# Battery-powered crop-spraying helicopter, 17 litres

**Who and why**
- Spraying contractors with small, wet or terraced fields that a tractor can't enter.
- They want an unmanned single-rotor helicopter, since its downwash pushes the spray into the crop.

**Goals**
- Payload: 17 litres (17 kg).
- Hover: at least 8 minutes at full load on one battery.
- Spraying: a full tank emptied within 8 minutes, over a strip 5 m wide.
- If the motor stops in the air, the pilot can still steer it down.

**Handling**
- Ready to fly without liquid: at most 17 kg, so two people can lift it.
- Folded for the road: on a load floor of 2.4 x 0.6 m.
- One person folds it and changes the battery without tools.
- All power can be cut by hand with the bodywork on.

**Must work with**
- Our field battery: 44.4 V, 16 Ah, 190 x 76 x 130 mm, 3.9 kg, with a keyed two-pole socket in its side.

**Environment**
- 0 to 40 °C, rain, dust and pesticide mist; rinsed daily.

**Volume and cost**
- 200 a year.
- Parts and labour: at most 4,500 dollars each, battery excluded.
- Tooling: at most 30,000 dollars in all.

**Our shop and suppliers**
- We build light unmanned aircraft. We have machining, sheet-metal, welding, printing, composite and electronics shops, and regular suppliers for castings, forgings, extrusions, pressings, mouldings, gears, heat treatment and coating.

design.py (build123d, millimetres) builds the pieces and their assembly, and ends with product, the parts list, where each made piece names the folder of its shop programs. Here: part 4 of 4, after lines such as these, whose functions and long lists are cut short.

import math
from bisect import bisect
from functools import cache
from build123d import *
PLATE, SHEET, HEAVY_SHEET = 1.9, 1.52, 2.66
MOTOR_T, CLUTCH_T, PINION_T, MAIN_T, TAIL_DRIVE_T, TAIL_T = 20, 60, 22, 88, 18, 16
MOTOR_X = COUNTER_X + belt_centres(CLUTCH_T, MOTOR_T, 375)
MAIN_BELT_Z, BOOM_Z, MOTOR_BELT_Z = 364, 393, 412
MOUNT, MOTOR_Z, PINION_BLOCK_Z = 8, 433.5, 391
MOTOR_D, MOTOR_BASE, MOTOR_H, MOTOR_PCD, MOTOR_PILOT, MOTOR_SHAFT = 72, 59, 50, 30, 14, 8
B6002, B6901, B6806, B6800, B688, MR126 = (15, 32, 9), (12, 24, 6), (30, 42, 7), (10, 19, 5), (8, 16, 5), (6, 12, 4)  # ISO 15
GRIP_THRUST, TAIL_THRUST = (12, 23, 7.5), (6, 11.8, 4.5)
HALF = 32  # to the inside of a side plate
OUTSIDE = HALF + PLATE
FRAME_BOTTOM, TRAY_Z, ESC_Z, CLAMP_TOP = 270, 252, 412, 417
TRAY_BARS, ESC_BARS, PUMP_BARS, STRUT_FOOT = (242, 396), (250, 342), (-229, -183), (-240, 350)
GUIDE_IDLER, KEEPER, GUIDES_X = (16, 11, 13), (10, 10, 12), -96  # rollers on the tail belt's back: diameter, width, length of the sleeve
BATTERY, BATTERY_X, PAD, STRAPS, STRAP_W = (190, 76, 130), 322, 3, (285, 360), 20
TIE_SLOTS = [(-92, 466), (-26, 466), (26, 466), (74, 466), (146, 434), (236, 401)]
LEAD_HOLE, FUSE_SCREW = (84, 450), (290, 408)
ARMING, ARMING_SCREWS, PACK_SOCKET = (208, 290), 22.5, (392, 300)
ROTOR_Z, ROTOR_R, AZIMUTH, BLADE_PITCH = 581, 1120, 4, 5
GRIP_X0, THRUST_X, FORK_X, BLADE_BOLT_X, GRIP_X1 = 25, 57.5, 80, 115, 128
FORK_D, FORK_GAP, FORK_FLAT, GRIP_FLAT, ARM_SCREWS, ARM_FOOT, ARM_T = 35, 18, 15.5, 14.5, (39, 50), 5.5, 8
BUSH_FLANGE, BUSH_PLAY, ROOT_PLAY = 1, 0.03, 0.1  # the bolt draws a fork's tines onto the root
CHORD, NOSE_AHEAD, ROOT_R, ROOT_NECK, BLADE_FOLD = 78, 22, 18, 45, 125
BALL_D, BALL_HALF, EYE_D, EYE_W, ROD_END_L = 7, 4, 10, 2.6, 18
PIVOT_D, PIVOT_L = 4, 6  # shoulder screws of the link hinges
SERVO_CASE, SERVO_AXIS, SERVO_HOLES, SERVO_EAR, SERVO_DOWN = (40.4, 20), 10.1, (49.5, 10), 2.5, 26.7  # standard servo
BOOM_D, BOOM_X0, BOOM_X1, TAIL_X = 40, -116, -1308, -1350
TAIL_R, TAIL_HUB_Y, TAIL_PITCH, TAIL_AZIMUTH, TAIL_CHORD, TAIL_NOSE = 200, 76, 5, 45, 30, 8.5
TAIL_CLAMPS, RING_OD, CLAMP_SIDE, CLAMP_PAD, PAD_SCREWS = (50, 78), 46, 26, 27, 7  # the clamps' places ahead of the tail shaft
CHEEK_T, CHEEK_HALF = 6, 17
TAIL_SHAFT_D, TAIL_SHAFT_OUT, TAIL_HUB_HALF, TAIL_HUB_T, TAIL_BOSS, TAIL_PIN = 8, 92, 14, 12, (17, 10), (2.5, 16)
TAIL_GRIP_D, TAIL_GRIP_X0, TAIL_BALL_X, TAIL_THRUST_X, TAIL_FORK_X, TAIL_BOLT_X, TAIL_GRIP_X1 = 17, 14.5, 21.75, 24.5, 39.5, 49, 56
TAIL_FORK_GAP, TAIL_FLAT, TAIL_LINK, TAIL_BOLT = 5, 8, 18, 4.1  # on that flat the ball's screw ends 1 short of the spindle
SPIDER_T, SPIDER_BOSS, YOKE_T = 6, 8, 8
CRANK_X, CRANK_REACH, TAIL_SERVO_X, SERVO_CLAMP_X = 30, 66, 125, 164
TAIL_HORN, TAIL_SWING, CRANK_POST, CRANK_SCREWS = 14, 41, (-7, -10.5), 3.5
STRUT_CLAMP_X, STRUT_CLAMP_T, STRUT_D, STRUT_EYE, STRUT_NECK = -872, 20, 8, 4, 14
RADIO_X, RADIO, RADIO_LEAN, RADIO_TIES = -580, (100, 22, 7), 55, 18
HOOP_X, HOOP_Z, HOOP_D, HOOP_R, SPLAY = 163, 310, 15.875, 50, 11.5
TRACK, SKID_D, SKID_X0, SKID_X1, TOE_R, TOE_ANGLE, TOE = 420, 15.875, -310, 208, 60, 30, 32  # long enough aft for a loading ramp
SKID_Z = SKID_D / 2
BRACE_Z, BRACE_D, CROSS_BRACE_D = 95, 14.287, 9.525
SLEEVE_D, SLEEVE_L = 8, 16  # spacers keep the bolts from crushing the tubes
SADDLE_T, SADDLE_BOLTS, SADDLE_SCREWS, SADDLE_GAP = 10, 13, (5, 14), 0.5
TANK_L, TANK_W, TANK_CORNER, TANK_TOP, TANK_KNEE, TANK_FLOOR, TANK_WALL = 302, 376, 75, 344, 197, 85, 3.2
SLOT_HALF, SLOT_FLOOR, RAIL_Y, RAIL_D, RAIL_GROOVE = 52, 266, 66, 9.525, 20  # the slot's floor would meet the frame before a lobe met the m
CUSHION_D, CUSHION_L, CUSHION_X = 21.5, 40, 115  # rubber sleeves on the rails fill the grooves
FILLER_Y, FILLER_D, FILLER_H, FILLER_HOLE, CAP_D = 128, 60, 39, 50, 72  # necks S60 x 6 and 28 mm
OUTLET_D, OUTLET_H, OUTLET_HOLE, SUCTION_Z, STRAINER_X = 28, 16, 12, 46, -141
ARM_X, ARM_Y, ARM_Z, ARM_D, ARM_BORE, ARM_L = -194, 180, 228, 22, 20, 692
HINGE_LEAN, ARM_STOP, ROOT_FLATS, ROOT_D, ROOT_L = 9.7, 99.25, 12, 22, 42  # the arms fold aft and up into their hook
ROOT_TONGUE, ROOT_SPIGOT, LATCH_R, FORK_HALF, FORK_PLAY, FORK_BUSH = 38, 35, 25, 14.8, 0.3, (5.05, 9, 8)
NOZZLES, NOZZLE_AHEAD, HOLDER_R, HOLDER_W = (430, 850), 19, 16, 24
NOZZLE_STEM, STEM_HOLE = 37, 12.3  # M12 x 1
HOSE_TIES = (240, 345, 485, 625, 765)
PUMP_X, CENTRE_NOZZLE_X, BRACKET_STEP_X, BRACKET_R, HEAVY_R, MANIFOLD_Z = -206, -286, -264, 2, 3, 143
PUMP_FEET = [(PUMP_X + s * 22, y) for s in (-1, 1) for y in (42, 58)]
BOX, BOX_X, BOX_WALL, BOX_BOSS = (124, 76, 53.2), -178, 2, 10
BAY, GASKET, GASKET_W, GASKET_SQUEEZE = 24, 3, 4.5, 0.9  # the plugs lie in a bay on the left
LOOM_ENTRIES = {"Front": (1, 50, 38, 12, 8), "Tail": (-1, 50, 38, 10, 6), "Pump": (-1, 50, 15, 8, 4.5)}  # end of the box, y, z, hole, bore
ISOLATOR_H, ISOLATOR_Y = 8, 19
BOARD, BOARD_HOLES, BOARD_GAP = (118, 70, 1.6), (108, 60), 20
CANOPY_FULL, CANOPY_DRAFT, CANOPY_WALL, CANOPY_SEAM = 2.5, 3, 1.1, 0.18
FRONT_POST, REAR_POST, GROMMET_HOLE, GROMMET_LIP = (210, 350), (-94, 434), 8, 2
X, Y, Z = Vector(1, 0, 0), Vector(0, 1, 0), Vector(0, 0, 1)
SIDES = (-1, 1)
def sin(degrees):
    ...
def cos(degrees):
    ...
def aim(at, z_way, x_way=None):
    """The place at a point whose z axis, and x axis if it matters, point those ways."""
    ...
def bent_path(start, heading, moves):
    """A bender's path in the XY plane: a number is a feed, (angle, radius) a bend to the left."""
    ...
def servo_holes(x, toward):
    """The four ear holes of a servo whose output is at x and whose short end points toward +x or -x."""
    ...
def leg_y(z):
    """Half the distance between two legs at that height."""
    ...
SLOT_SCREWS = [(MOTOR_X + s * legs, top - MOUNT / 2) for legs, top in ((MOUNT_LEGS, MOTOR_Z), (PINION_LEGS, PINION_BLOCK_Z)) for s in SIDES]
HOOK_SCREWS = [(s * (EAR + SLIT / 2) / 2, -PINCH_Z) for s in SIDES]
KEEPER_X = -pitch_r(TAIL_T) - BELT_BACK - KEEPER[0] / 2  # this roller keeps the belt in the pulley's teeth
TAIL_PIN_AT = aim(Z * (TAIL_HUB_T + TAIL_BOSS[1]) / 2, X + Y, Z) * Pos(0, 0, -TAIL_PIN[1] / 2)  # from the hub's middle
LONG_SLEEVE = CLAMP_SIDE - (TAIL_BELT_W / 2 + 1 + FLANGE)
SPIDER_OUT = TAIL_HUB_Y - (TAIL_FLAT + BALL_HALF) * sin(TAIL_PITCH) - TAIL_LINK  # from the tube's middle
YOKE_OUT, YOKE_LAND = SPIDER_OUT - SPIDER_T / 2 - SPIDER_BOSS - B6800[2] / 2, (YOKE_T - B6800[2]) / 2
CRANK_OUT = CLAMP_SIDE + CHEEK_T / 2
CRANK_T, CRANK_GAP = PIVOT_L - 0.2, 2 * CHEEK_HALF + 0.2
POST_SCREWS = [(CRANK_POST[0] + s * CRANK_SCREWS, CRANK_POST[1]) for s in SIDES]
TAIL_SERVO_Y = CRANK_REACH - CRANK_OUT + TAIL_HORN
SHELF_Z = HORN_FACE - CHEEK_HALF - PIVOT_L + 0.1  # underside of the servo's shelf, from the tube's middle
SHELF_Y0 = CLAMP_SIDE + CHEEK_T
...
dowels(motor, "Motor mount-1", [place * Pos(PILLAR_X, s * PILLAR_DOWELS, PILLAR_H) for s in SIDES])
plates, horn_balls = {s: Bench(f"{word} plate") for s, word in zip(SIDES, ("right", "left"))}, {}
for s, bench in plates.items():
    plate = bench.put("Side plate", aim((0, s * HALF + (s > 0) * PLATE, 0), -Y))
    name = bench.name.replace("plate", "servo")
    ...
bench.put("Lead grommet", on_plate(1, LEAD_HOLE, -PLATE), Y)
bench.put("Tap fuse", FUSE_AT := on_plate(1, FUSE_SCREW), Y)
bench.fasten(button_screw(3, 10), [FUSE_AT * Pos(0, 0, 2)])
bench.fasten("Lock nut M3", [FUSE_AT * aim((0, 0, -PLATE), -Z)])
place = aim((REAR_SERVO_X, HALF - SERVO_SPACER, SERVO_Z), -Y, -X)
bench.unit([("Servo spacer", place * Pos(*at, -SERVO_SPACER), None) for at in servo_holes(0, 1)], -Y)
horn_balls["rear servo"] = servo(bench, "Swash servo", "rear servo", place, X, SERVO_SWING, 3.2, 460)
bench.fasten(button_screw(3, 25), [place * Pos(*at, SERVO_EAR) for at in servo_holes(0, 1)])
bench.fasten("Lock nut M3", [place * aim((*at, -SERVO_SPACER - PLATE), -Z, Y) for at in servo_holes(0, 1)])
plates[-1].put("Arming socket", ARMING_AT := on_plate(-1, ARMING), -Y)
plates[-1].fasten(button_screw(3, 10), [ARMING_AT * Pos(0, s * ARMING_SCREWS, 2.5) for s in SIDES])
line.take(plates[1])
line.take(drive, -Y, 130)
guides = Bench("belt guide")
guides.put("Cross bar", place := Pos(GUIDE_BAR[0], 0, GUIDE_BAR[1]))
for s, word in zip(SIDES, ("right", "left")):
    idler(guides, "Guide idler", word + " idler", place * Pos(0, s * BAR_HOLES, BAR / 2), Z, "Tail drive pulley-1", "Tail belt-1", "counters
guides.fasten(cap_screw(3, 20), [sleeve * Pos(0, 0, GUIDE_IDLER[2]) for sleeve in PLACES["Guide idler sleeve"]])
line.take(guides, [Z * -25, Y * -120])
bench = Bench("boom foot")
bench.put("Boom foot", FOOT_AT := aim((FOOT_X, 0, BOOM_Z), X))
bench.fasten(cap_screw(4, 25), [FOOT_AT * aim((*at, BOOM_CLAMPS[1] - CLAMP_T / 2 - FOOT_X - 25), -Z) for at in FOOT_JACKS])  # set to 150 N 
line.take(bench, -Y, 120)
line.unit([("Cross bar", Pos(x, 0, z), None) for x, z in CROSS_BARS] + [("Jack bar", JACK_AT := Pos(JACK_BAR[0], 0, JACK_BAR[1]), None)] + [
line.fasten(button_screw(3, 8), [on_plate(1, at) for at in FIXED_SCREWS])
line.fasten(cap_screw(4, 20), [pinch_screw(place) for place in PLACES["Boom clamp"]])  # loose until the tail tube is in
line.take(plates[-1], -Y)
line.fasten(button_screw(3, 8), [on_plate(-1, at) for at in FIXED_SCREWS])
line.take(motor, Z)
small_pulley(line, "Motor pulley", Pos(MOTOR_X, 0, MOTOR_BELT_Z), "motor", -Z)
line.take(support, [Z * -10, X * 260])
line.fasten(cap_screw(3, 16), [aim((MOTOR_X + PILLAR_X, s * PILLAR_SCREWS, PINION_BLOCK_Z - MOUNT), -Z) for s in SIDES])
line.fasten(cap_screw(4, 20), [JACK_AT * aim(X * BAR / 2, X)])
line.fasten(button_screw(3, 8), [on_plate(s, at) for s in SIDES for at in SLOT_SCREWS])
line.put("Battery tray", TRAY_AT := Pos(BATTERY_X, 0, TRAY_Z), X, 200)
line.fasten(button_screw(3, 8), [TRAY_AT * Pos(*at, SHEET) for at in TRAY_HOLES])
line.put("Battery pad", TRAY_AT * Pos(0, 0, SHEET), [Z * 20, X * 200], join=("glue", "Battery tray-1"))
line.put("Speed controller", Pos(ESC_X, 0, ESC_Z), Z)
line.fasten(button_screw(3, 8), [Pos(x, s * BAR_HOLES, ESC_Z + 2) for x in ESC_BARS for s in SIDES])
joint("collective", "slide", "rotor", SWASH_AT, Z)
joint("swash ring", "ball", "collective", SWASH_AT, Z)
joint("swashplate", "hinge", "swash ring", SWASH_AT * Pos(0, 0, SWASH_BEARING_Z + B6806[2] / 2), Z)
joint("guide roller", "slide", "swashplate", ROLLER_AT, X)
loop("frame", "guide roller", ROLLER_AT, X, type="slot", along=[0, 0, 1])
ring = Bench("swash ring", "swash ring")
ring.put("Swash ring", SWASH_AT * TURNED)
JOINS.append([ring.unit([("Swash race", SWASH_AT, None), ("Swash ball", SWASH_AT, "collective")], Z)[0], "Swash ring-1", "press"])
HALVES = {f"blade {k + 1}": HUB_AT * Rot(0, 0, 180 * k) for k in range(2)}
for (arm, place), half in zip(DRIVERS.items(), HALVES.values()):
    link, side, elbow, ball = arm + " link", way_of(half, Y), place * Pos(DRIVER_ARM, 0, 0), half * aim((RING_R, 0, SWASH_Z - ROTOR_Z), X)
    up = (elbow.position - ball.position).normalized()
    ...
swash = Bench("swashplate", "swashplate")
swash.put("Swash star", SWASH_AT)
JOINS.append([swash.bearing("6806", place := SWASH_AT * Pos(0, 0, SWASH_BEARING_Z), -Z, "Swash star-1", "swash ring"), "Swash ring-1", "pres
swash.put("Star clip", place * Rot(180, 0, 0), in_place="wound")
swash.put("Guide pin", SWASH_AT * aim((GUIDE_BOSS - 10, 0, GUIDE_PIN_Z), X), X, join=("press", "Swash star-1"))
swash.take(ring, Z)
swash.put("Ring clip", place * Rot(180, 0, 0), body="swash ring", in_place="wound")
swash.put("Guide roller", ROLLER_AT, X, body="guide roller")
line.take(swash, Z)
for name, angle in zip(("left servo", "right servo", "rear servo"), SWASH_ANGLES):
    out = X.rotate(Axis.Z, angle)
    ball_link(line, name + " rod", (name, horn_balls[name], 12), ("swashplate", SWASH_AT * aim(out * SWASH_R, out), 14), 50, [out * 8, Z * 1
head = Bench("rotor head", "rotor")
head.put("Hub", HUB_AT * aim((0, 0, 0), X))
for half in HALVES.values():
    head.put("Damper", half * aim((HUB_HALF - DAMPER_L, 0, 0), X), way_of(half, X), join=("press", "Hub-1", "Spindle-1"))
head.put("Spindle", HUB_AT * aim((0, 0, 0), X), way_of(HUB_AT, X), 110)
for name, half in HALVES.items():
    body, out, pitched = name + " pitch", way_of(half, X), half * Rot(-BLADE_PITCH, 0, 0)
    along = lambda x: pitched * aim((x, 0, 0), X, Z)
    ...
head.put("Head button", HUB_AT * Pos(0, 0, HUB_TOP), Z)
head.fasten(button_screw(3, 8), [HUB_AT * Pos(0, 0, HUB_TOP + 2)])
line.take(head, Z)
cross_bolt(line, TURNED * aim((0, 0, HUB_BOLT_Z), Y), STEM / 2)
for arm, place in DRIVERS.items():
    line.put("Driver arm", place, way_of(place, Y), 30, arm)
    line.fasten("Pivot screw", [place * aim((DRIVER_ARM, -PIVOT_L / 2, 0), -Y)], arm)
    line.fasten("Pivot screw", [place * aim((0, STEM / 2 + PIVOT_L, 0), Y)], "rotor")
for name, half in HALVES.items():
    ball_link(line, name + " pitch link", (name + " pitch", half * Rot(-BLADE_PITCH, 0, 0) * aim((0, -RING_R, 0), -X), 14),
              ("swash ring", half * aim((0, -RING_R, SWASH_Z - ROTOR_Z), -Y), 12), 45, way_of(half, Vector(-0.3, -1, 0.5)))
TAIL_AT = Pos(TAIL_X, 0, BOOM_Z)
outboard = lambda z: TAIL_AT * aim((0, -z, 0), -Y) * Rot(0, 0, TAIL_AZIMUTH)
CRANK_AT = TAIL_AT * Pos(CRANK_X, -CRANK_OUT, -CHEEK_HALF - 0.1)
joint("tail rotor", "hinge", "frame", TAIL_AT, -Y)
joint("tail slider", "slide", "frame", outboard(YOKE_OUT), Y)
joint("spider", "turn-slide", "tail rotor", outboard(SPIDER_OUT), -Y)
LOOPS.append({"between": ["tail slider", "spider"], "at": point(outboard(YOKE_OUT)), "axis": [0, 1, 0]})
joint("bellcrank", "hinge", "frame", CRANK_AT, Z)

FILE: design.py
loop("bellcrank", "tail slider", TAIL_AT * Pos(0, -YOKE_OUT, -CHEEK_HALF - PIVOT_L / 2), Z, type="slot", along=[1, 0, 0])
STRUT_CLAMP_AT = aim((STRUT_CLAMP_X, 0, BOOM_Z), X)
boom = Bench("boom")
boom.put("Tail tube", aim((BOOM_X1, 0, BOOM_Z), X))
boom.put("Strut clamp", STRUT_CLAMP_AT, -X, 470, join=("clamp", "Tail tube-1"))
boom.fasten(cap_screw(4, 20), [pinch_screw(STRUT_CLAMP_AT, -5)])
boom.put("Arm hook", place := STRUT_CLAMP_AT * Pos(0, 0, STRUT_CLAMP_T / 2), -Z)
boom.fasten(button_screw(3, 8), [place * Pos(*at, PLATE) for at in HOOK_SCREWS])
for x, upright in ((SERVO_CLAMP_X, -1), (TAIL_CLAMPS[1], 1), (TAIL_CLAMPS[0], -1)):
    boom.put("Tail clamp", place := TAIL_AT * aim((x, 0, 0), X, Y * upright), -X, x, join=("clamp", "Tail tube-1"))
    boom.fasten(cap_screw(4, 20), [pinch_screw(place)])
boom.fasten("Dog screw M6", [TAIL_AT * Pos(TAIL_CLAMPS[1], 0, BOOM_D / 2)])
line.take(boom, -X, 1270)
line.fasten("Dog screw M4", [FOOT_AT * aim(X * s * BOOM_D / 2, X * s) for s in SIDES])
JOINS += [[f"Boom clamp-{k}", "Tail tube-1", "clamp"] for k in (1, 2)]
for s in (1, -1):
    bench = Bench("left cheek" if s > 0 else "right cheek")
    cheek = bench.put("Tail cheek", place := TAIL_AT * aim((0, s * CLAMP_SIDE, 0), Y * -s))
    JOINS += push_fit(bench.bearing("688", place * Pos(0, 0, -B688[2]), Y * -s, cheek, "tail rotor"), "Tail shaft-1")
    line.take(bench, Y * s)
    if s > 0:
        bench = Bench("tail servo")
        bench.put("Servo bracket", TAIL_AT * Pos(0, SHELF_Y0, 0))
        horn_balls["tail servo"] = servo(bench, "Tail servo", "tail servo", place := TAIL_AT * aim((TAIL_SERVO_X, TAIL_SERVO_Y, SHELF_Z), -Z, -X), -Y, TAIL_SWING, 2, 1000)
        bench.fasten(button_screw(3, 10), [place * Pos(*at, SERVO_EAR) for at in servo_holes(0, 1)])
        bench.fasten("Lock nut M3", [place * aim((*at, -SHEET), -Z, Y) for at in servo_holes(0, 1)])
        line.put("Bracket spacer", place := TAIL_AT * aim((SERVO_CLAMP_X, CLAMP_SIDE, PAD_SCREWS), Y), Y)
        line.take(bench, Y)
        line.fasten(button_screw(3, 14), [place * Pos(0, 0, CHEEK_T + SHEET)])
        bench = Bench("tail shaft", "tail rotor")
        bench.put("Tail shaft", outboard(0))
        small_pulley(bench, "Tail pulley", outboard(0), "tail rotor")
        bench.put("Short sleeve", outboard(-CLAMP_SIDE), Y)
        bench.put("Long sleeve", outboard(CLAMP_SIDE - LONG_SLEEVE), -Y, 100)
        line.take(bench, -Y)
        line.put("Standoff", place := TAIL_AT * aim((KEEPER_X, CLAMP_SIDE, 0), -Y), -Y)
        idler(line, "Keeper", "keeper", place * Pos(0, 0, BOARD_GAP), -X, "Tail pulley-1", "Tail belt-1", "tail rotor")
        line.fasten(cap_screw(3, 18), [place * Pos(0, 0, BOARD_GAP + KEEPER[2])])
    line.fasten(button_screw(3, 12), [TAIL_AT * aim((x, s * (SHELF_Y0 + SHEET * (s > 0 < i)), i * PAD_SCREWS), Y * s) for x in TAIL_CLAMPS for i in SIDES])
slider = Bench("tail slider", "spider")
slider.put("Slider yoke", place := TAIL_AT * aim((0, -YOKE_OUT - YOKE_T / 2, 0), -Y), body="tail slider")
slider.bearing("6800", place := place * Pos(0, 0, -YOKE_LAND - B6800[2]), -Y, "Slider yoke-1", "spider", "tail slider")
slider.put("Yoke clip", place * Pos(0, 0, B6800[2]), body="tail slider", in_place="wound")
slider.put("Slider", place, Y)
slider.put("Spider", outboard(SPIDER_OUT), -Y, join=("press", "Slider-1"))
line.take(slider, -Y)
line.put("Bellcrank", CRANK_AT, -Z, body="bellcrank")
line.put("Crank fork", CRANK_AT * Pos(0, 0, CRANK_GAP + CRANK_T), Z, body="bellcrank")
line.fasten(button_screw(3, 12), [CRANK_AT * aim((*at, -CRANK_T), -Z) for at in POST_SCREWS], "bellcrank")
for x, y, body in ((CRANK_X, CRANK_OUT, "frame"), (0, YOKE_OUT, "tail slider")):
    line.fasten("Pivot screw", [TAIL_AT * aim((x, -y, s * (CHEEK_HALF + PIVOT_L)), Z * s) for s in SIDES], body)
ball_link(line, "tail pushrod", ("tail servo", horn_balls["tail servo"], 12), ("bellcrank", CRANK_AT * aim((0, CRANK_REACH, -CRANK_T - BALL_HALF), -Z), 12), 75, -Z)
QUARTERS = {f"tail blade {k + 1}": outboard(TAIL_HUB_Y) * Rot(0, 0, 90 * k) for k in range(4)}
tail_head = Bench("tail head", "tail rotor")
tail_head.put("Tail hub", outboard(TAIL_HUB_Y))
for name, quarter in QUARTERS.items():
    out, pitched = way_of(quarter, X), quarter * Rot(-TAIL_PITCH, 0, 0)
    along = lambda x: pitched * aim((x, 0, 0), X, Z)
    joint(name, "hinge", "tail rotor", along(TAIL_THRUST_X), -out)
    bench, outer = Bench(name, name), TAIL_THRUST_X + TAIL_THRUST[2] + 0.5
    grip = bench.put("Tail grip", along(0))
    bench.bearing("MR126", along(TAIL_GRIP_X0), -out, grip, "tail rotor")
    bench.unit([("Tail thrust seat", along(TAIL_THRUST_X), None), ("Tail thrust washer", along(TAIL_THRUST_X + 0.7 * TAIL_THRUST[2]), "tail rotor")], out)
    bench.put("Shim 6", along(outer - 0.5), out, body="tail rotor")
    bench.bearing("MR126", along(outer), out, grip, "tail rotor")
    bench.put("Shim 6", along(outer + MR126[2]), out, body="tail rotor")
    bench.put("Tail spindle", along(outer + MR126[2] + 0.5), out, body="tail rotor")
    bench.put("Shim 6", along(TAIL_HUB_HALF), -out, body="tail rotor")
    tail_head.take(bench, out)
    for s in SIDES:
        tail_head.put("Tail bush", pitched * aim((TAIL_BOLT_X, 0, s * TAIL_FLAT), Z * -s), way_of(pitched, Z * s), 15, name)
    tail_head.put("Tail blade", pitched * aim((TAIL_BOLT_X, 0, 0), -Z), out, body=name)
    tail_head.fasten("Tail bolt", [pitched * aim((TAIL_BOLT_X, 0, -TAIL_FLAT - BUSH_FLANGE), -Z)], name, 27)
    tail_head.fasten("Lock nut M4", [pitched * Pos(TAIL_BOLT_X, 0, TAIL_FLAT + BUSH_FLANGE)], name, 10)
line.take(tail_head, -Y)
line.put("Tail pin", place := outboard(TAIL_HUB_Y) * TAIL_PIN_AT, way_of(place), 20, "tail rotor", join=("press", "Tail hub-1", "Tail shaft-1"))
for name, quarter in QUARTERS.items():
    side, ball = way_of(quarter, Y), quarter * Rot(-TAIL_PITCH, 0, 0) * aim((TAIL_BALL_X, TAIL_FLAT + BALL_HALF, 0), Y)
    line.unit([("Tail link", place := aim(ball.position, side, Y), name + " link"), ("Tail link ball", ball, name)], side + way_of(quarter, X))
    line.fasten("Pivot screw", [place * Pos(TAIL_LINK, 0, PIVOT_L / 2)], "spider")
    line.fasten(button_screw(3, 12), [ball * Pos(0, 0, BALL_HALF)], name)
    joint(name + " link", "hinge", "spider", place * Pos(TAIL_LINK, 0, 0), side)
    loop(name + " link", name, ball, side)
guard = Bench("tail guard")
guard.put("Tail guard", TAIL_AT * aim((TAIL_CLAMPS[0], 0, -BOOM_D / 2 - 0.3), Y, -Z))
guard.put("Guard nut", TAIL_AT * aim((TAIL_CLAMPS[0], 0, -CLAMP_PAD), -Z), Z)
line.take(guard, -Z)
for s in SIDES:
    foot, top_end = Vector(STRUT_FOOT[0], s * STRUT_Y, STRUT_FOOT[1]), Vector(STRUT_CLAMP_X, s * STRUT_Y, BOOM_Z - PAD_SCREWS)
    bench, aft = Bench("left strut" if s > 0 else "right strut"), (top_end - foot).normalized()
    strut = bench.put("Strut", aim((foot + top_end - aft * STRUT_L) / 2, aft))
    for at, way in ((foot, aft), (top_end, -aft)):
        bench.put("Strut end", aim(at, way, Y), -way, join=("glue", strut))
    line.put("Strut spacer", aim((top_end.X, s * CLAMP_SIDE, top_end.Z), Y * s), Y * s)
    line.take(bench, Y * s)
    for at, length in ((foot, 12), (top_end, 18)):
        line.fasten(cap_screw(3, length), [aim(at + Y * s * STRUT_EYE / 2, Y * s)])
line.put("Antenna", Pos(STRUT_CLAMP_X, 0, BOOM_Z + CLAMP_PAD), Z)
line.put("Radio", RADIO_AT := Pos(RADIO_X, 0, BOOM_Z) * Rot(RADIO_LEAN, 0, 0), way_of(RADIO_AT))
for s in SIDES:
    line.put("Radio tie", RADIO_AT * Pos(s * RADIO_TIES, 0, 0), join=("tie", "Radio-1", "Tail tube-1"), in_place="tied")

# ---- Undercarriage (TIG-welded) and tank
gear = Bench("undercarriage")
hoops = gear.unit([(name, aim((s * HOOP_X, 0, 0), X), None) for name, s in (("Front hoop", 1), ("Rear hoop", -1))], None)
gear.steps[0]["put"] = hoops[1:]
gear.put("Cross brace", aim((-HOOP_X, 0, BRACE_Z), Z, Y), [Z * -40, X * 40], join=("weld", hoops[1]))
for s in SIDES:
    gear.put("Side brace", aim((0, s * leg_y(BRACE_Z), BRACE_Z), (0, -s * sin(SPLAY), cos(SPLAY))), X, join=("weld", *hoops))
gear.step(hoops[:1], X)
for s in SIDES:
    gear.put("Skid", aim((0, s * TRACK / 2, SKID_Z), -Y), -Z, join=("weld", *hoops))
toe = bent_path((SKID_X0, 0, 0), X, SKID_MOVES)
for place in PLACES["Skid"]:
    for end in (aim(toe @ 0, -X), aim(toe @ 1, toe % 1)):
        gear.put("Skid plug", place * end, way_of(place * end), join=("press", f"Skid-{PLACES['Skid'].index(place) + 1}"))
HINGE_AXIS, fork_bushes = Vector(sin(HINGE_LEAN), 0, cos(HINGE_LEAN)), {}
RAIL_BOLTS = [aim((i * (HOOP_X + SLEEVE_L / 2), s * RAIL_Y, HOOP_Z), X * i) for i in SIDES for s in SIDES]
for place in RAIL_BOLTS:
    gear.put("Hoop sleeve", place * Pos(0, 0, -SLEEVE_L), way_of(place))
for s, word in zip(SIDES, ("Right", "Left")):
    bolts = [aim((-HOOP_X, s * leg_y(z), z), -X) for z in BRACKET_BOLTS]
    bench = Bench(word.lower() + " arm fork")
    bracket = bench.put(word + " arm bracket", place := Pos(ARM_X, s * ARM_Y, ARM_Z))
    for i in SIDES:
        for y in (0, LATCH_R):
            way = HINGE_AXIS * i
            fork_bushes[s, i, y] = bench.put("Fork bush", place * aim(Y * s * y + way * FORK_HALF, -way), way, 15, join=("glue", bracket))
    gear.take(bench, -X)
    through_bolts(gear, 35, bolts, BRACKET_BACK, HOOP_D / 2)
tank = Bench("tank")
tank.put("Tank", Location())
for s in SIDES:
    bench = Bench("left rail" if s > 0 else "right rail")
    rail = bench.put("Tank rail", place := aim((0, s * RAIL_Y, HOOP_Z), X))
    for i in SIDES:
        JOINS.append(["Tank-1", bench.put("Rail cushion", place * Pos(0, 0, i * CUSHION_X - CUSHION_L / 2), X * i, 80, join=("press", rail)), "rests"])
    tank.take(bench, [Y * -s * 35, Z * 60])
    tank.put("Filler neck", Pos(0, s * FILLER_Y, TANK_TOP), Z, join=("weld", "Tank-1"))
    tank.put("Filler cap", Pos(0, s * FILLER_Y, TANK_TOP + FILLER_H), Z)
tank.put("Outlet neck", aim((0, 0, TANK_FLOOR), -Z), -Z, join=("weld", "Tank-1"))
tap = tank.unit([("Outlet cap", Pos(0, 0, TANK_FLOOR - OUTLET_H), None), ("Tap plug", Pos(0, 0, SUCTION_Z), "tank tap")], -Z)
joint("tank tap", "hinge", "frame", (0, 0, SUCTION_Z), Z, range=[0, 90], holds_by=tap)
gear.take(tank, Z, 300)
gear.fasten(button_screw(5, 30), RAIL_BOLTS)
line.take(gear, -Z, 170)
for place in PLACES["Saddle"]:
    line.put("Saddle cap", place, [Z * -10, X * -70] if place.position.X < 0 else [Z * -10, X * 10, Z * -120])
    line.fasten(cap_screw(4, 25), [place * aim((s * SADDLE_BOLTS, SADDLE_SCREWS[1] + 4, -SADDLE_T / 2), Y) for s in SIDES], travel=45)
    JOINS += [[f"{name}-{len(PLACES['Saddle cap'])}", hoops[place.position.X < 0], "clamp"] for name in ("Saddle", "Saddle cap")]


# ---- Pump, plumbing and spray arms
def nozzle(bench, place, through):
    """Whichever way the body is turned, the tip's fan lies across the flight path."""
    bench.unit([("Nozzle body", place, None), ("Nozzle tip", Pos(place.position), None)], -Z)
    bench.put("Nozzle nut", place * Pos(0, 0, through), Z)


pump = Bench("pump bracket")
pump.put("Pump bracket", Pos(0, 0, PUMP_Z))
nozzle(pump, Pos(CENTRE_NOZZLE_X, 0, ARM_Z - HOLDER_R) * Rot(0, 0, 90), HEAVY_SHEET)
line.take(pump, -X)
line.fasten(button_screw(3, 8), [aim((*at, PUMP_Z), -Z) for at in BRACKET_HOLES[:4]])
line.put("Pump", Pos(PUMP_X, 0, PUMP_Z), -Z, 280)
line.fasten(button_screw(3, 12), [aim((*at, PUMP_Z - 3), -Z) for at in PUMP_FEET])
line.fasten("Lock nut M3", [Pos(*at, FRAME_BOTTOM) for at in PUMP_FEET])
line.put("Pressure tube", Pos(PUMP_X, 0, MANIFOLD_Z + 4 + TUBE_END), -Z, join=("press", "Pump-1"))
line.put("Level sensor", SENSOR_AT := Pos(PUMP_X, 0, MANIFOLD_Z + 45), -Z, join=("clamp", "Pressure tube-1"))
line.put("Manifold", Pos(PUMP_X, 0, MANIFOLD_Z), -Z, join=("press", "Pressure tube-1"))
suction = Bench("suction line")
suction.put("Elbow", place := Pos(STRAINER_X, 0, SUCTION_Z))
suction.put("Sump tube", place * aim((TUBE_END, 0, 0), X), X, join=("press", "Elbow-1", "Outlet cap-1"))
suction.put("Riser tube", place * Pos(0, 0, TUBE_END), Z, join=("press", "Elbow-1"))
line.take(suction, [X * -13, Z * -110])
line.put("Line stay", place := Pos(-HOOP_X, 0, BRACE_Z), [Z * 35, Y * -60, X * -200])
line.fasten(button_screw(3, 25), [place * aim((-STAY_HALF, *at), -X) for at in STAY_SCREWS])
line.fasten("Lock nut M3", [place * aim((STAY_HALF, *at), X) for at in STAY_SCREWS])
line.put("Strainer", Pos(STRAINER_X, 0, STRAINER_Z), [Z * 16, Y * -60, X * -200], join=("press", "Riser tube-1"))
for s, word in zip(SIDES, ("Right", "Left")):
    name, pivot, axis = word.lower() + " arm", Vector(ARM_X, s * ARM_Y, ARM_Z), HINGE_AXIS
    bench = Bench(name, name)
    tube = bench.put("Spray arm", aim(pivot + Y * s * ROOT_L, Y * s))
    root = bench.put("Arm root", aim(pivot, Y * s, axis), Y * -s, join=("glue", tube))
    for y in NOZZLES:
        bench.put("Nozzle holder", place := Pos(ARM_X, s * y, ARM_Z), Y * s, 500, join=("clamp", tube))
        bench.fasten(cap_screw(3, 18), [place * Pos(HOLDER_SCREW_X, 0, HOLDER_EAR)])
        bench.fasten("Lock nut M3", [place * aim((HOLDER_SCREW_X, 0, -HOLDER_EAR), -Z, Y)])
        nozzle(bench, place * Pos(NOZZLE_AHEAD, 0, -HOLDER_R), 2 * HOLDER_R)
    bench.put("Arm plug", aim(pivot + Y * s * ARM_L, Y * s), Y * s, join=("press", tube))
    line.take(bench, Y * s)
    through_bolts(line, 40, [aim(pivot, axis)], FORK_HALF, FORK_HALF)
    latch, place = word.lower() + " latch", aim(pivot + Y * s * LATCH_R + axis * FORK_HALF, axis, X * s)
    pin, _ = line.unit([("Latch pin", place, latch), ("Latch ring", place, latch)], axis, LATCH_L + 2)
    joint(latch, "slide", "frame", place, axis, range=[0, LATCH_L + 2], comes_out=True)
    joint(name, "hinge", "frame", pivot, axis * s, range=[0, ARM_STOP], after={latch: LATCH_FREE}, holds_by=[pin, root])
    STOPS += [{"joint": latch, "at": 0, "between": [pin, fork_bushes[s, 1, LATCH_R]]}, {"joint": name, "at": 0, "between": [root, word + " arm bracket-1"]},
              {"joint": name, "at": ARM_STOP, "between": [tube, "Arm hook-1"]}]  # a hand then springs the tip over the lip, 3 degrees on into the hook

# ---- Avionics, battery, blades and canopy
BOX_AT = Pos(BOX_X, 0, CLAMP_TOP + ISOLATOR_H)
line.unit([("Isolator", BOX_AT * Pos(*at, -ISOLATOR_H), None) for at in ISOLATORS], Z)
box = Bench("avionics box")
box.put("Avionics box", BOX_AT)
inserts = [BOX_AT * Pos(*at, z) for screws, z in ((BOARD_SCREWS, BOX_BOSS), (BAY_SCREWS, BOX[2])) for at in screws]
JOINS += [[insert, "Avionics box-1", "press"] for insert in box.unit([("Insert", place, None) for place in inserts], Z)]  # knurled, and pressed in hot
for name, (s, y, z, *_) in LOOM_ENTRIES.items():
    box.put(name + " loom grommet", BOX_AT * aim((s * (BOX[0] / 2 - BOX_WALL), y, z), X * s), X * s, 15)
box.put("Breather", BOX_AT * Pos(*BREATHER, BOX_WALL), Z, join=("glue", "Avionics box-1"))  # the barometer reads through it
line.take(box, [Z * 10, Y * -120])
line.unit([(button_screw(3, 6), BOX_AT * Pos(*at, BOX_WALL), None) for at in ISOLATORS], Z)
for name, z in zip(("Power board", "Flight board"), BOARD_LEVELS):
    line.put(name, BOX_AT * Pos(0, 0, z), Z)
    line.unit([("Standoff", BOX_AT * Pos(*at, z + BOARD[2]), None) for at in BOARD_SCREWS], Z)
lid = Bench("avionics lid")
lid.put("Avionics lid", place := BOX_AT * Pos(0, 0, BOX[2]))
lid.put("Lid gasket", place * Pos(0, 0, -GASKET), -Z, join=("glue", "Avionics lid-1"))
line.take(lid, Z, 60)
for name, z in (("Sealing washer", BOX_WALL), (button_screw(3, 8), BOX_WALL + 1)):
    line.fasten(name, [place * Pos(*at, z) for at in BOARD_SCREWS + BAY_SCREWS])
line.put("Battery", BATTERY_AT := TRAY_AT * Pos(0, 0, SHEET + PAD), [Z * 5, Y * 90])
for x in STRAPS:
    line.put("Battery strap", Pos(x, 0, TRAY_Z), join=("tie", "Battery-1", "Battery tray-1"), in_place="tied")
line.put("Battery plug", PLUG_AT := aim((PACK_SOCKET[0], -BATTERY[1] / 2, PACK_SOCKET[1]), -Y), -Y, 20, "battery plug")
canopy = Bench("canopy")
canopy.put("Left canopy", Location())
canopy.put("Seam strip", Location(), -Y, join=("glue", "Left canopy-1"))
canopy.put("Right canopy", Location(), -Y, join=("glue", "Seam strip-1"))
POSTS = [aim((x, s * canopy_y(x, z), z), Y * s) for x, z in (FRONT_POST, REAR_POST) for s in SIDES]
canopy.fasten("Canopy grommet", [place * Pos(0, 0, -CANOPY_WALL) for place in POSTS])
line.take(canopy, X, 600)
line.fasten("Thumb screw", [place * Pos(0, 0, GROMMET_LIP) for place in POSTS])
for name, half in HALVES.items():
    body, place = name + " fold", half * Rot(-BLADE_PITCH, 0, 0) * Pos(BLADE_BOLT_X, 0, 0)
    up = way_of(place)
    bushes = [line.put("Grip bush", place * aim(Z * s * FORK_FLAT, Z * -s), up * s, 15, name + " pitch") for s in SIDES]
    blade = line.put("Main blade", place, way_of(half, X), body=body)
    line.put("Blade bolt", place * Pos(0, 0, FORK_FLAT + BUSH_FLANGE), up, body=name + " pitch")
    line.fasten("Lock nut M8", [place * aim((0, 0, -FORK_FLAT - BUSH_FLANGE), -Z)], name + " pitch")
    joint(body, "hinge", name + " pitch", place, up, range=[-BLADE_FOLD, BLADE_FOLD], holds_by=[bushes[1], blade])
    STOPS += [{"joint": body, "at": s * BLADE_FOLD, "between": [blade, "Grip-" + name[-1]]} for s in SIDES]
line.put("Arming plug", ARMING_AT * Pos(0, 0, ARMING_H), -Y, 20, "arming plug")
for name, host in (("Battery plug", "Battery-1"), ("Arming plug", "Arming socket-1")):
    joint(name.lower(), "slide", "frame", PLACES[name][0], -Y, range=[0, 2 * PLUG_IN], comes_out=True, holds_by=[name + "-1", host])
    STOPS.append({"joint": name.lower(), "at": 0, "between": [name + "-1", host]})

def copies(name):
    make, *sizes = SHAPES[name]
    shape = make(*sizes)
    return [place * shape for place in PLACES[name]]


# ======== Electrics and hoses
# 44.4 V, 85 A   battery -> keyed plug -> arming plug, outside the canopy -> speed controller -> three phases of the motor
# 7.4 V, 5 A     (15 A with all servos stalled) speed controller's servo supply -> flight board, a fuse for each servo -> swash servos (front loom), tail servo (tail loom)
# 44.4 V, 1 A    speed controller's inlet -> tap fuse, 5 A -> power board (front loom)
# 7.4 V, 0.4 A   power board -> board link -> the flight board's regulators
# 12 V, 3 A      power board, fused at 4 A and switched on its low side -> pump (pump loom)
# 5 V, 0.2 A     flight board -> satellite receiver and radio (tail loom); the empty-tank sensor runs on 7.4 V, fused at 0.25 A (pump loom)
# Stop: the transmitter's switch, or a lost link, cuts the throttle line (front loom) and the pump, and leaves the servos live. Pulling the arming plug cuts everything.
LINK_NETS = ["+7V4", "+7V4", "GND", "GND", "VSENSE", "LEVEL", "PUMP"]
# reference: use, kind, place along the left edge or (x, y) of an upright socket, nets from pin 1
POWER_SOCKETS = {"J1": ("tap", "XT30", 38, ["GND", "+44V"]), "J2": ("link", "PH", 14, LINK_NETS), "J3": ("sensor", "PH", -18, ["+LEVEL", "LEVEL", "GND"]), "J4": ("pump", "VH", -33.25, ["+PUMP", "PUMP_N"])}
FLIGHT_SOCKETS = {"J1": ("link", "PH", -7.5, LINK_NETS),
                  **{f"J{k}": (use, "Micro-Fit", x, ["GND", "+" + use.upper(), use.upper()]) for k, (use, x) in enumerate((("left", 40), ("right", 25), ("rear", 10), ("tail", -42)), 2)},
                  "J6": ("throttle", "GH", (53, 14), ["THROTTLE", "RPM", "GND"]), "J7": ("antenna", "GH", (-53, 8), ["+5V", "GPS_TX", "GPS_RX", "SCL", "SDA", "GND"]),
                  "J8": ("radio", "GH", (-53, -6), ["+5V", "RADIO_TX", "RADIO_RX", "GND"]), "J9": ("supply", "XT30", -25.5, ["GND", "+SERVO"])}
HARNESSES = []
SERVO_COLOURS = ("brown", "red", "orange")
LOOM_Y = OUTSIDE + 5


def end(on, by, at, out, row=None, **more):
    return {"on": on, "by": by, "at": point(at), "out": point(out), **({"row": point(row)} if row else {}), **more}


def socket(board, ref, threaded=True):
    """A loom's housings go on once its crimped wires are through their grommet."""
    return {"board": f"{board} board-1", "ref": ref, "out": point(Z if board == "Flight" and FLIGHT_SOCKETS[ref][1] == "GH" else Y), "keyed": "by a label and its length", "fitted_in_place": threaded}


def tie(on, at, along):
    return {"tie": on, "at": point(at), "along": point(along)}


def entry(name):
    place = PLACES[name + " loom grommet"][0]
    return {"by": name + " loom grommet-1", "at": point(place * Pos(0, 0, BOX_WALL / 2)), "along": point(way_of(place))}


def breakout(at, along):
    return {"at": point(at), "along": point(along)}


def braid(*via):
    return {"via": list(via), "cover": "braid"}


def twisted(*via):
    return {"via": list(via), "cover": "twisted"}


def pin_to_pin(nets, first, second, size, colours, amps):
    return [[net, f"{first}.{pin}", f"{second}.{pin}", f"{size} {colour}", amps if net[0] == "+" or net in ("GND", "PUMP_N", *"UVW") else 0.01] for pin, (net, colour) in enumerate(zip(nets, colours), 1)]


def from_socket(ref, size, colours, amps):
    use, _, _, nets = FLIGHT_SOCKETS[ref]
    return pin_to_pin(nets, ref, use, size, colours, amps)


def harness(name, after, ends, runs, holds=None, **more):
    HARNESSES.append({"name": name, "after": after, "ends": ends, "holds": holds or {}, "runs": runs, **more})


def hose(d, first, second):
    return {"kind": f"white PU hose {d}x{d - 2}", "d": d, "colour": "white", "from": first, "to": second}


def servo_lead(copy_name, by="lead"):
    """A servo keeps the lead that it comes with, unless the loom plugs into its socket."""
    name, number = copy_name.rsplit("-", 1)
    place = PLACES[name][int(number) - 1]
    return end(copy_name, by, place * Pos(SERVO_CASE[0] / 2 - SERVO_AXIS, 0, 4 - SERVO_DOWN), way_of(place, X), way_of(place, Y))


def pole(on, place, side, out):
    return end(on, "solder", place * Pos(out.X * PLUG[0] / 2, side * POLE_Y, 0), out, Z, amps=150, mm2=14)


def main_lead(name, net, colour, first, second, *via, **holds):
    harness(name, "Battery plug-1", {"a": first, "b": second}, [["a", *via, "b"]], holds, wires=pin_to_pin([net], "a", "b", "AWG6 silicone", [colour], 85))


PACK_POLES = [pole("Battery plug-1", PLUG_AT * Pos(0, 0, PLUG[2] / 2), s, -X) for s in SIDES]
ARMING_POLES = [pole("Arming socket-1", ARMING_AT * Pos(0, 0, 13), s, X) for s in SIDES]
ESC_POLES = [end("Speed controller-1", "lead", (ESC_X + x, -ESC[1] / 2, ESC_Z + 12), -Y, X) for x in (14, 30)]
main_lead("Battery lead", "+44V", "red", PACK_POLES[0], ARMING_POLES[0], 185, [300, -52, 272])
main_lead("Armed lead", "+44V", "red", ARMING_POLES[1], ESC_POLES[0], 155, [238, -48, 330], [214, -42, 385], "t", 104, [292, -52, 416], t=tie("Side plate-1", (TIE_SLOTS[-1][0], -LOOM_Y, TIE_SLOTS[-1][1] + 6), X))
main_lead("Return lead", "GND", "black", PACK_POLES[1], ESC_POLES[1], 165, [334, -51, 340], [326, -51, 400])
harness("Motor leads", "Speed controller-1", {"motor": end("Motor stator-1", "lead", (MOTOR_X + MOTOR_BASE / 2, 0, MOTOR_Z + 4), X, Y, pitch=PHASE_PITCH),
                                              "esc": end("Speed controller-1", "bullet", (ESC_X - ESC[0] / 2, 0, ESC_Z + 22), -X, Y, pitch=PHASE_PITCH, amps=150, mm2=14)},
        [["motor", 36, "esc"]], wires=pin_to_pin("UVW", "motor", "esc", "AWG6 silicone", ("blue", "yellow", "red"), 78))
BOARDS_IN = f"Standoff-{len(PLACES['Standoff'])}"
harness("Fuse lead", "Speed controller-1", {"esc": end("Speed controller-1", "solder", (ESC_X + 34, ESC[1] / 2, ESC_Z + 10), Y, X), "fuse": end("Tap fuse-1", "lead", FUSE_AT * Pos(FUSE[0] / 2, FUSE_DROP, FUSE[2] / 2), X, Y)},
        [["esc", 55, [332, 44, 410], "fuse"]], wires=[["+44V", "esc.1", "fuse.1", "AWG16 silicone red", 1]])
harness("Board link", BOARDS_IN, {"power": socket("Power", "J2", False), "flight": socket("Flight", "J1", False)}, [["power", 46, [BOX_X + 4, 50, 449], "flight"]],
        wires=pin_to_pin(LINK_NETS, "power", "flight", "AWG24 silicone", ("red", "red", "black", "black", "white", "yellow", "blue"), 0.2))
harness("Front loom", BOARDS_IN,
        {**{ref: socket("Flight", ref) for ref in ("J2", "J3", "J4", "J6", "J9")}, "tap": socket("Power", "J1"), "right": servo_lead("Swash servo-1", "Micro-Fit 1x3"), "left": servo_lead("Swash servo-2", "Micro-Fit 1x3"), "rear": servo_lead("Swash servo-3"),
         **{name: end("Speed controller-1", "lead", (ESC_X + x, ESC[1] / 2, ESC_Z + 10), Y, X) for name, x in (("throttle", -25), ("supply", -4), ("inlet", 16))},
         "fuse": end("Tap fuse-1", "lead", FUSE_AT * Pos(-FUSE[0] / 2, FUSE_DROP, FUSE[2] / 2), -X, Y)},
        [twisted("J9", 100, [-180, 55, 458], [-140, 55, 459], "g"), twisted("J2", 28, "g"), twisted("J3", 43, "g"), twisted("J4", 60, [-145, 55, 464], "g"), twisted("J6", 60, [-131, 30, 472], [-131, 46, 469], "g"),
         twisted("tap", 42, [-135, 55, 452], "g"), twisted("t1", 46, [-103, 42, 461], "rear"), braid("g", 31, "t1", 66.5, "t2", 52.5, "t3", 48.5, "t4"),
         twisted("t4", 60, [92, 46, 458], [LEAD_HOLE[0], HALF, LEAD_HOLE[1]], "y2"), twisted("y2", 26, "left"), twisted("y2", 47, "right"), braid("t4", 85, "t5", 105, "t6"), braid("t6", 45, "throttle"), twisted("t6", 74, "supply"), braid("t6", 92, "inlet"), ["t6", 41, "fuse"]],
        {"g": entry("Front"), "y2": breakout((LEAD_HOLE[0] - 2, 22, LEAD_HOLE[1]), -Y), **{f"t{k}": tie("Side plate-2", (x, LOOM_Y, z + 6), X) for k, (x, z) in enumerate(TIE_SLOTS, 1)}},
        wires=[wire for ref in ("J2", "J3", "J4") for wire in from_socket(ref, "AWG22", SERVO_COLOURS, 1.3)] + from_socket("J6", "AWG26", ("white", "yellow", "black"), 0.01)
        + from_socket("J9", "AWG18 silicone", ("black", "red"), 5) + [["GND", "tap.1", "inlet.1", "AWG20 silicone black", 1], ["+44V", "tap.2", "fuse.1", "AWG20 silicone red", 1]])
TUBE_TIES, TIE_PITCH = 7, 130
UNDER_TUBE = Vector(0, sin(50), -cos(50)) * (BOOM_D / 2 + 3.5) + Vector(-262, 0, BOOM_Z)
OVER_TUBE = Vector(0, sin(45), cos(45)) * (BOOM_D / 2 + 3.5) + Vector(TAIL_X + SERVO_CLAMP_X, 0, BOOM_Z)
SPAN = TIE_PITCH + 1
harness("Tail loom", BOARDS_IN,
        {**{ref: socket("Flight", ref) for ref in ("J5", "J7", "J8")}, "tail": servo_lead("Tail servo-1"), "antenna": end("Antenna-1", "lead", (STRUT_CLAMP_X, 21, BOOM_Z + CLAMP_PAD + 4), Y, X),
         "radio": end("Radio-1", "lead", RADIO_AT * Pos(RADIO[0] / 2, 0, 22.5), X, way_of(RADIO_AT, Y))},
        [twisted("J5", 26, "g"), twisted("J7", 65, [-225, 28, 472], [-225, 46, 469], "g"), twisted("J8", 85, [-223, 20, 473], [-223, 46, 470], "g"), braid("g", 115, [-254, 46, 445], [-246, 28, 400], "t1", SPAN, "t2", SPAN, "t3", SPAN, "t4", SPAN, "t5"),
         braid("t3", 150, [-555, 5, 356], [-526, -24, 362], [-508, -25, 395], "radio"), braid("t5", 128, [-855, 27, 398], [STRUT_CLAMP_X, 40, 418], "antenna"),
         braid("t5", SPAN + 2, [STRUT_CLAMP_X, 23, 373], "t6", SPAN, "t7", SPAN, [-1100, 25, 394], "t8", 135, [-1186, 20, 414], [-1232, 34, 446], [-1256, 50, 425], "tail")],
        {"g": entry("Tail"), "t8": tie("Tail tube-1", OVER_TUBE + X * 22, -X), **{f"t{k + 1}": tie("Tail tube-1", UNDER_TUBE - X * k * TIE_PITCH, -X) for k in range(TUBE_TIES)}},
        wires=from_socket("J5", "AWG22", SERVO_COLOURS, 1) + from_socket("J7", "AWG26", ("red", "white", "yellow", "green", "blue", "black"), 0.05) + from_socket("J8", "AWG26", ("red", "white", "yellow", "black"), 0.1))
harness("Pump loom", BOARDS_IN,
        {"J3": socket("Power", "J3"), "J4": socket("Power", "J4"), "pump": end("Pump-1", "lead", (PUMP_X - 18, 88, PUMP_Z - PUMP_H / 2), -X, Y), "sensor": end("Level sensor-1", "lead", SENSOR_AT * Pos(-16, 0, 0), -X, Y)},
        [twisted("J3", 55, "g"), twisted("J4", 36, "g"), braid("g", 85, [-251, 49, 428], [-232, 42, 405], "t1", 78, "t2"), braid("t2", 100, [-250, 70, 270], "pump"), braid("t2", 138, [-248, 30, 270], [-244, 14, 210], "sensor")],
        {"g": entry("Pump"), "t1": tie("Side plate-2", (-224, LOOM_Y, 376), -Z), "t2": tie("Side plate-2", (-230, LOOM_Y, 300), -Z)},
        wires=pin_to_pin(POWER_SOCKETS["J4"][3], "J4", "pump", "AWG22 silicone", ("red", "black"), 3) + pin_to_pin(POWER_SOCKETS["J3"][3], "J3", "sensor", "AWG26", ("red", "yellow", "black"), 0.01))
harness("Suction hose", "Strainer-1", {"a": end("Strainer-1", "fitting", (STRAINER_X, 0, STRAINER_Z + PORT), Z), "b": end("Pump-1", "fitting", (PUMP_X, PUMP_INLET_Y, PUMP_PORT_Z), -Z)},
        [["a", 120, "b"]], cables=[hose(8, "a", "b")])
OUTLETS = [end("Manifold-1", "fitting", Vector(PUMP_X, 0, MANIFOLD_Z + z) + way * (PORT + 2), way) for z, way in MANIFOLD_OUTLETS]
STEMS = [end(f"Nozzle body-{k}", "fitting", place * Pos(0, 0, NOZZLE_STEM), Z) for k, place in enumerate(PLACES["Nozzle body"], 1)]
harness("Middle hose", "Strainer-1", {"a": OUTLETS[4], "b": STEMS[0]}, [["a", 116, [-260, -9, 172], "t1", 149, [-252, -29, 276], [-276, -12, 300], [-295, 7, 278], "b"]],
        {"t1": tie("Pump bracket-1", (BRACKET_STEP_X - 1, -BRACKET_TAIL - 5, 232), Vector(0.15, -0.1, 1))}, cables=[hose(6, "a", "b")])
for k, (s, word) in enumerate(zip(SIDES, ("Right", "Left"))):
    loops = [[ARM_X + 8, s * (y - 30), ARM_Z + 46] for y in NOZZLES]
    harness(word + " arm hoses", f"Latch pin-{k + 1}", {"a": OUTLETS[k], "b": OUTLETS[k + 2], "inner": STEMS[1 + 2 * k], "outer": STEMS[2 + 2 * k]},
            [["a", 56, "y"], ["b", 60, "y"], ["y", 212, [ARM_X - 34, s * 160, ARM_Z - 14], "t1", 106, "t2", 130, loops[0], "inner"], ["t2", 144, [ARM_X - 27, s * NOZZLES[0], ARM_Z], "t3", 141, "t4", 141, "t5", 130, loops[1], "outer"]],
            {"y": breakout((PUMP_X - 3, s * 75, MANIFOLD_Z + 6), Vector(-0.15, s, 0.55)), **{f"t{j}": tie(f"Spray arm-{k + 1}", (ARM_X - ARM_D / 2 - 6.5, s * y, ARM_Z), Y * s) for j, y in enumerate(HOSE_TIES, 1)}},
            cables=[hose(6, "a", "inner"), hose(6, "b", "outer")])


if __name__ == "__main__":
    assembly = Compound(children=[
        *copies("Side plate"),  # Side plate
        *copies("Mast block"),  # Mast block
        *copies("Countershaft block"),  # Countershaft block
        *copies("Tensioner block"),  # Tensioner block
        *copies("Top block"),  # Top block
        *copies("Motor mount"),  # Motor mount
        *copies("Pinion block"),  # Pinion block
        *copies("Boom clamp"),  # Boom clamp
        *copies("Cross bar"),  # Cross bar
        *copies("Jack bar"),  # Jack bar
        *copies("Boom foot"),  # Boom foot
        *copies("Saddle"),  # Saddle
        *copies("Saddle cap"),  # Saddle cap
        *copies("Battery tray"),  # Battery tray
        *copies("Battery pad"),  # Battery pad
        *copies("Swash guide"),  # Swash guide
        *copies("Guide roller"),  # Guide roller
        *copies("Mast"),  # Mast
        *copies("Mast collar"),  # Mast collar
        *copies("Countershaft"),  # Countershaft
        *copies("Main pulley"),  # Main pulley
        *copies("Clutch pulley"),  # Clutch pulley
        *copies("Hub"),  # Hub
        *copies("Head button"),  # Head button
        *copies("Damper"),  # Damper
        *copies("Spindle"),  # Spindle
        *copies("Grip"),  # Grip
        *copies("Grip bush"),  # Grip bush
        *copies("Pitch arm"),  # Pitch arm
        *copies("Driver arm"),  # Driver arm
        *copies("Swash star"),  # Swash star
        *copies("Swash ring"),  # Swash ring
        *copies("Tail clamp"),  # Tail clamp
        *copies("Strut clamp"),  # Strut clamp
        *copies("Arm hook"),  # Arm hook
        *copies("Tail cheek"),  # Tail cheek
        *copies("Tail shaft"),  # Tail shaft
        *copies("Long sleeve"),  # Long sleeve
        *copies("Short sleeve"),  # Short sleeve
        *copies("Tail hub"),  # Tail hub
        *copies("Tail grip"),  # Tail grip
        *copies("Tail bush"),  # Tail bush
        *copies("Tail blade"),  # Tail blade
        *copies("Slider"),  # Slider
        *copies("Spider"),  # Spider
        *copies("Slider yoke"),  # Slider yoke
        *copies("Bellcrank"),  # Bellcrank
        *copies("Crank fork"),  # Crank fork
        *copies("Servo bracket"),  # Servo bracket
        *copies("Strut end"),  # Strut end
        *copies("Tail guard"),  # Tail guard
        *copies("Front hoop"),  # Front hoop
        *copies("Rear hoop"),  # Rear hoop
        *copies("Skid"),  # Skid
        *copies("Side brace"),  # Side brace
        *copies("Cross brace"),  # Cross brace
        *copies("Tank rail"),  # Tank rail
        *copies("Tank"),  # Tank
        *copies("Left arm bracket"),  # Left arm bracket
        *copies("Right arm bracket"),  # Right arm bracket
        *copies("Arm root"),  # Arm root
        *copies("Nozzle holder"),  # Nozzle holder
        *copies("Line stay"),  # Line stay
        *copies("Pump bracket"),  # Pump bracket
        *copies("Avionics box"),  # Avionics box
        *copies("Avionics lid"),  # Avionics lid
        *copies("Lid gasket"),  # Lid gasket
        *copies("Power board"),  # Power board
        *copies("Flight board"),  # Flight board
        *copies("Left canopy"),  # Left canopy
        *copies("Right canopy"),  # Right canopy
        *copies("Front post"),  # Front post
        *copies("Rear post"),  # Rear post
        *copies("Bearing 6002 inner"),  # Bearing 6002 inner
        *copies("Bearing 6002 outer"),  # Bearing 6002 outer
        *copies("Bearing 6901 inner"),  # Bearing 6901 inner
        *copies("Bearing 6901 outer"),  # Bearing 6901 outer
        *copies("Bearing 6800 inner"),  # Bearing 6800 inner
        *copies("Bearing 6800 outer"),  # Bearing 6800 outer
        *copies("Bearing 688 inner"),  # Bearing 688 inner
        *copies("Bearing 688 outer"),  # Bearing 688 outer
        *copies("Bearing 6806 inner"),  # Bearing 6806 inner
        *copies("Bearing 6806 outer"),  # Bearing 6806 outer
        *copies("Bearing MR126 inner"),  # Bearing MR126 inner
        *copies("Bearing MR126 outer"),  # Bearing MR126 outer
        *copies("Grip thrust seat"),  # Grip thrust seat
        *copies("Grip thrust washer"),  # Grip thrust washer
        *copies("Tail thrust seat"),  # Tail thrust seat
        *copies("Tail thrust washer"),  # Tail thrust washer
        *copies("Swash ball"),  # Swash ball
        *copies("Swash race"),  # Swash race
        *copies("Clutch"),  # Clutch
        *copies("Lower clutch washer"),  # Lower clutch washer
        *copies("Upper clutch washer"),  # Upper clutch washer
        *copies("Ring clip"),  # Ring clip
        *copies("Star clip"),  # Star clip
        *copies("Yoke clip"),  # Yoke clip
        *copies("Key"),  # Key
        *copies("Main blade"),  # Main blade
        *copies("Blade bolt"),  # Blade bolt
        *copies("Tail bolt"),  # Tail bolt
        *copies("Latch pin"),  # Latch pin
        *copies("Latch ring"),  # Latch ring
        *copies("Tap fuse"),  # Tap fuse
        *copies("Rod end"),  # Rod end
        *copies("Rod end ball"),  # Rod end ball
        *copies("Driver link"),  # Driver link
        *copies("Driver link ball"),  # Driver link ball
        *copies("Tail link"),  # Tail link
        *copies("Tail link ball"),  # Tail link ball
        *copies("Swash servo"),  # Swash servo
        *copies("Swash servo output"),  # Swash servo output
        *copies("Tail servo"),  # Tail servo
        *copies("Tail servo output"),  # Tail servo output
        *copies("Motor stator"),  # Motor stator
        *copies("Motor bell"),  # Motor bell
        *copies("Motor pulley"),  # Motor pulley
        *copies("Pinion pulley"),  # Pinion pulley
        *copies("Tail drive pulley"),  # Tail drive pulley
        *copies("Tail pulley"),  # Tail pulley
        *copies("Motor belt"),  # Motor belt
        *copies("Main belt"),  # Main belt
        *copies("Eccentric"),  # Eccentric
        *copies("Tension roller"),  # Tension roller
        *copies("Guide idler sleeve"),  # Guide idler sleeve
        *copies("Guide idler"),  # Guide idler
        *copies("Keeper sleeve"),  # Keeper sleeve
        *copies("Keeper"),  # Keeper
        *copies("Tail belt"),  # Tail belt
        *copies("Tail tube"),  # Tail tube
        *copies("Spray arm"),  # Spray arm
        *copies("Fork bush"),  # Fork bush
        *copies("Rail cushion"),  # Rail cushion
        *copies("Strut"),  # Strut
        *copies("Speed controller"),  # Speed controller
        *copies("Battery"),  # Battery
        *copies("Battery plug"),  # Battery plug
        *copies("Arming socket"),  # Arming socket
        *copies("Arming plug"),  # Arming plug
        *copies("Battery strap"),  # Battery strap
        *copies("Antenna"),  # Antenna
        *copies("Radio"),  # Radio
        *copies("Radio tie"),  # Radio tie
        *copies("Level sensor"),  # Level sensor
        *copies("Isolator"),  # Isolator
        *copies("Standoff"),  # Standoff
        *copies("Insert"),  # Insert
        *copies("Canopy grommet"),  # Canopy grommet
        *copies("Front loom grommet"),  # Front loom grommet
        *copies("Tail loom grommet"),  # Tail loom grommet
        *copies("Pump loom grommet"),  # Pump loom grommet
        *copies("Sealing washer"),  # Sealing washer
        *copies("Breather"),  # Breather
        *copies("Lead grommet"),  # Lead grommet
        *copies("Seam strip"),  # Seam strip
        *copies("Filler neck"),  # Filler neck
        *copies("Outlet neck"),  # Outlet neck
        *copies("Filler cap"),  # Filler cap
        *copies("Outlet cap"),  # Outlet cap
        *copies("Tap plug"),  # Tap plug
        *copies("Elbow"),  # Elbow
        *copies("Strainer"),  # Strainer
        *copies("Manifold"),  # Manifold
        *copies("Pump"),  # Pump
        *copies("Nozzle body"),  # Nozzle body
        *copies("Nozzle tip"),  # Nozzle tip
        *copies("Nozzle nut"),  # Nozzle nut
        *copies("Sump tube"),  # Sump tube
        *copies("Riser tube"),  # Riser tube
        *copies("Pressure tube"),  # Pressure tube
        *copies("Skid plug"),  # Skid plug
        *copies("Arm plug"),  # Arm plug
        *copies("Shim 12"),  # Shim 12
        *copies("Shim 8"),  # Shim 8
        *copies("Shim 6"),  # Shim 6
        *copies("Servo spacer"),  # Servo spacer
        *copies("Strut spacer"),  # Strut spacer
        *copies("Bracket spacer"),  # Bracket spacer
        *copies("Hoop sleeve"),  # Hoop sleeve
        *copies("Pivot screw"),  # Pivot screw
        *copies("Tail spindle"),  # Tail spindle
        *copies("Cross bolt"),  # Cross bolt
        *copies("Dog screw M4"),  # Dog screw M4
        *copies("Dog screw M6"),  # Dog screw M6
        *copies("Tensioner bolt"),  # Tensioner bolt
        *copies("Tail pin"),  # Tail pin
        *copies("Dowel"),  # Dowel
        *copies("Thumb screw"),  # Thumb screw
        *copies("Guide pin"),  # Guide pin
        *copies("Spindle washer"),  # Spindle washer
        *copies("Washer M5"),  # Washer M5
        *copies("Guard nut"),  # Guard nut
        *copies("Lock nut M3"),  # Lock nut M3
        *copies("Lock nut M4"),  # Lock nut M4
        *copies("Lock nut M5"),  # Lock nut M5
        *copies("Lock nut M8"),  # Lock nut M8
        *copies("Set screw M4x5"),  # Set screw M4x5
        *copies("Button screw M3x8"),  # Button screw M3x8
        *copies("Set screw M5x6"),  # Set screw M5x6
        *copies("Button screw M4x12"),  # Button screw M4x12
        *copies("Button screw M3x10"),  # Button screw M3x10
        *copies("Button screw M3x25"),  # Button screw M3x25
        *copies("Cap screw M3x20"),  # Cap screw M3x20
        *copies("Cap screw M4x25"),  # Cap screw M4x25
        *copies("Cap screw M4x20"),  # Cap screw M4x20
        *copies("Cap screw M3x16"),  # Cap screw M3x16
        *copies("Button screw M3x14"),  # Button screw M3x14
        *copies("Link rod M3x50"),  # Link rod M3x50
        *copies("Button screw M3x12"),  # Button screw M3x12
        *copies("Cap screw M3x12"),  # Cap screw M3x12
        *copies("Button screw M8x16"),  # Button screw M8x16
        *copies("Link rod M3x45"),  # Link rod M3x45
        *copies("Cap screw M3x18"),  # Cap screw M3x18
        *copies("Link rod M3x75"),  # Link rod M3x75
        *copies("Cap screw M5x35"),  # Cap screw M5x35
        *copies("Button screw M5x30"),  # Button screw M5x30
        *copies("Cap screw M5x40"),  # Cap screw M5x40
        *copies("Button screw M3x6"),  # Button screw M3x6
    ])

    product = {
        "name": "Electric crop-spraying helicopter, 17 litres",
        "yearly": 200,
        "pieces": PIECES,
        "bodies": BODIES,
        "joins": JOINS,
        "joints": JOINTS,
        "loops": LOOPS,
        "stops": STOPS,
        "couples": [{"follows": "countershaft", "drive": "rotor", "between": ["Pinion pulley-1", "Main pulley-1"], "belt": "Main belt-1"},
                    {"follows": "motor", "drive": "countershaft", "between": ["Motor pulley-1", "Clutch pulley-1"], "belt": "Motor belt-1"},
                    {"follows": "tail rotor", "drive": "countershaft", "ratio": TAIL_DRIVE_T / TAIL_T, "between": ["Tail pulley-1", "Tail drive pulley-1"], "belt": "Tail belt-1"}, *ROLLERS],
        "drives": DRIVES,
        "tools": [{"on": "Tank-1", "at": [0, 0, 230], "payload_kg": 17}],
        "balances": True,
        "carries": [{"on": ["Tank rail-1", "Tank rail-2"], "newtons": 167}],
        "harnesses": HARNESSES,
        "order": line.steps,
        "show": [{"move": {"rotor": 360, "left servo": 12, "right servo": 12, "rear servo": 12, "tail servo": 22}, "seconds": 1.2, "steady": True},
                 {"move": {"rotor": 720, "left servo": -8, "right servo": -8, "rear servo": 24, "tail servo": 0}, "seconds": 1.2, "steady": True},
                 {"move": {"rotor": 1080, "left servo": 20, "right servo": -16, "rear servo": 2, "tail servo": -34}, "seconds": 1.2, "steady": True},
                 {"move": {"rotor": 1440, "left servo": 0, "right servo": 0, "rear servo": 0, "tail servo": 0}, "seconds": 1.2, "steady": True},
                 {"move": {"arming plug": 2 * PLUG_IN, "tank tap": 90, "left latch": LATCH_FREE, "right latch": LATCH_FREE}, "seconds": 0.3},
                 {"move": {"left arm": ARM_STOP, "right arm": ARM_STOP, "blade 1 fold": 120, "blade 2 fold": -AZIMUTH}, "seconds": 1},
                 {"move": {"left arm": 0, "right arm": 0, "blade 1 fold": 0, "blade 2 fold": 0}, "seconds": 1},
                 {"move": {"arming plug": 0, "tank tap": 0, "left latch": 0, "right latch": 0}, "seconds": 0.3}],
        "spec": {"grams": 14400, "size": [None, None, 600], "volts": 44.4,
                 "loads": [{"on": "Hub-1", "newtons": 320, "way": [0, 0, 1]}, {"joint": "rotor", "newton_metres": 27}],
                 "flows": [{"of": "water", "bar": 0, "in": [0, 0, TANK_FLOOR + 10], "out": [STRAINER_X, 0, STRAINER_Z + 15], "open": {"tank tap": 0}, "shut": {"tank tap": 90}, "bore": 5},
                           {"of": "water", "bar": 3, "in": [PUMP_X, 0, PUMP_PORT_Z], "out": [PUMP_X - 18, 0, MANIFOLD_Z], "bore": 3}]},
    }
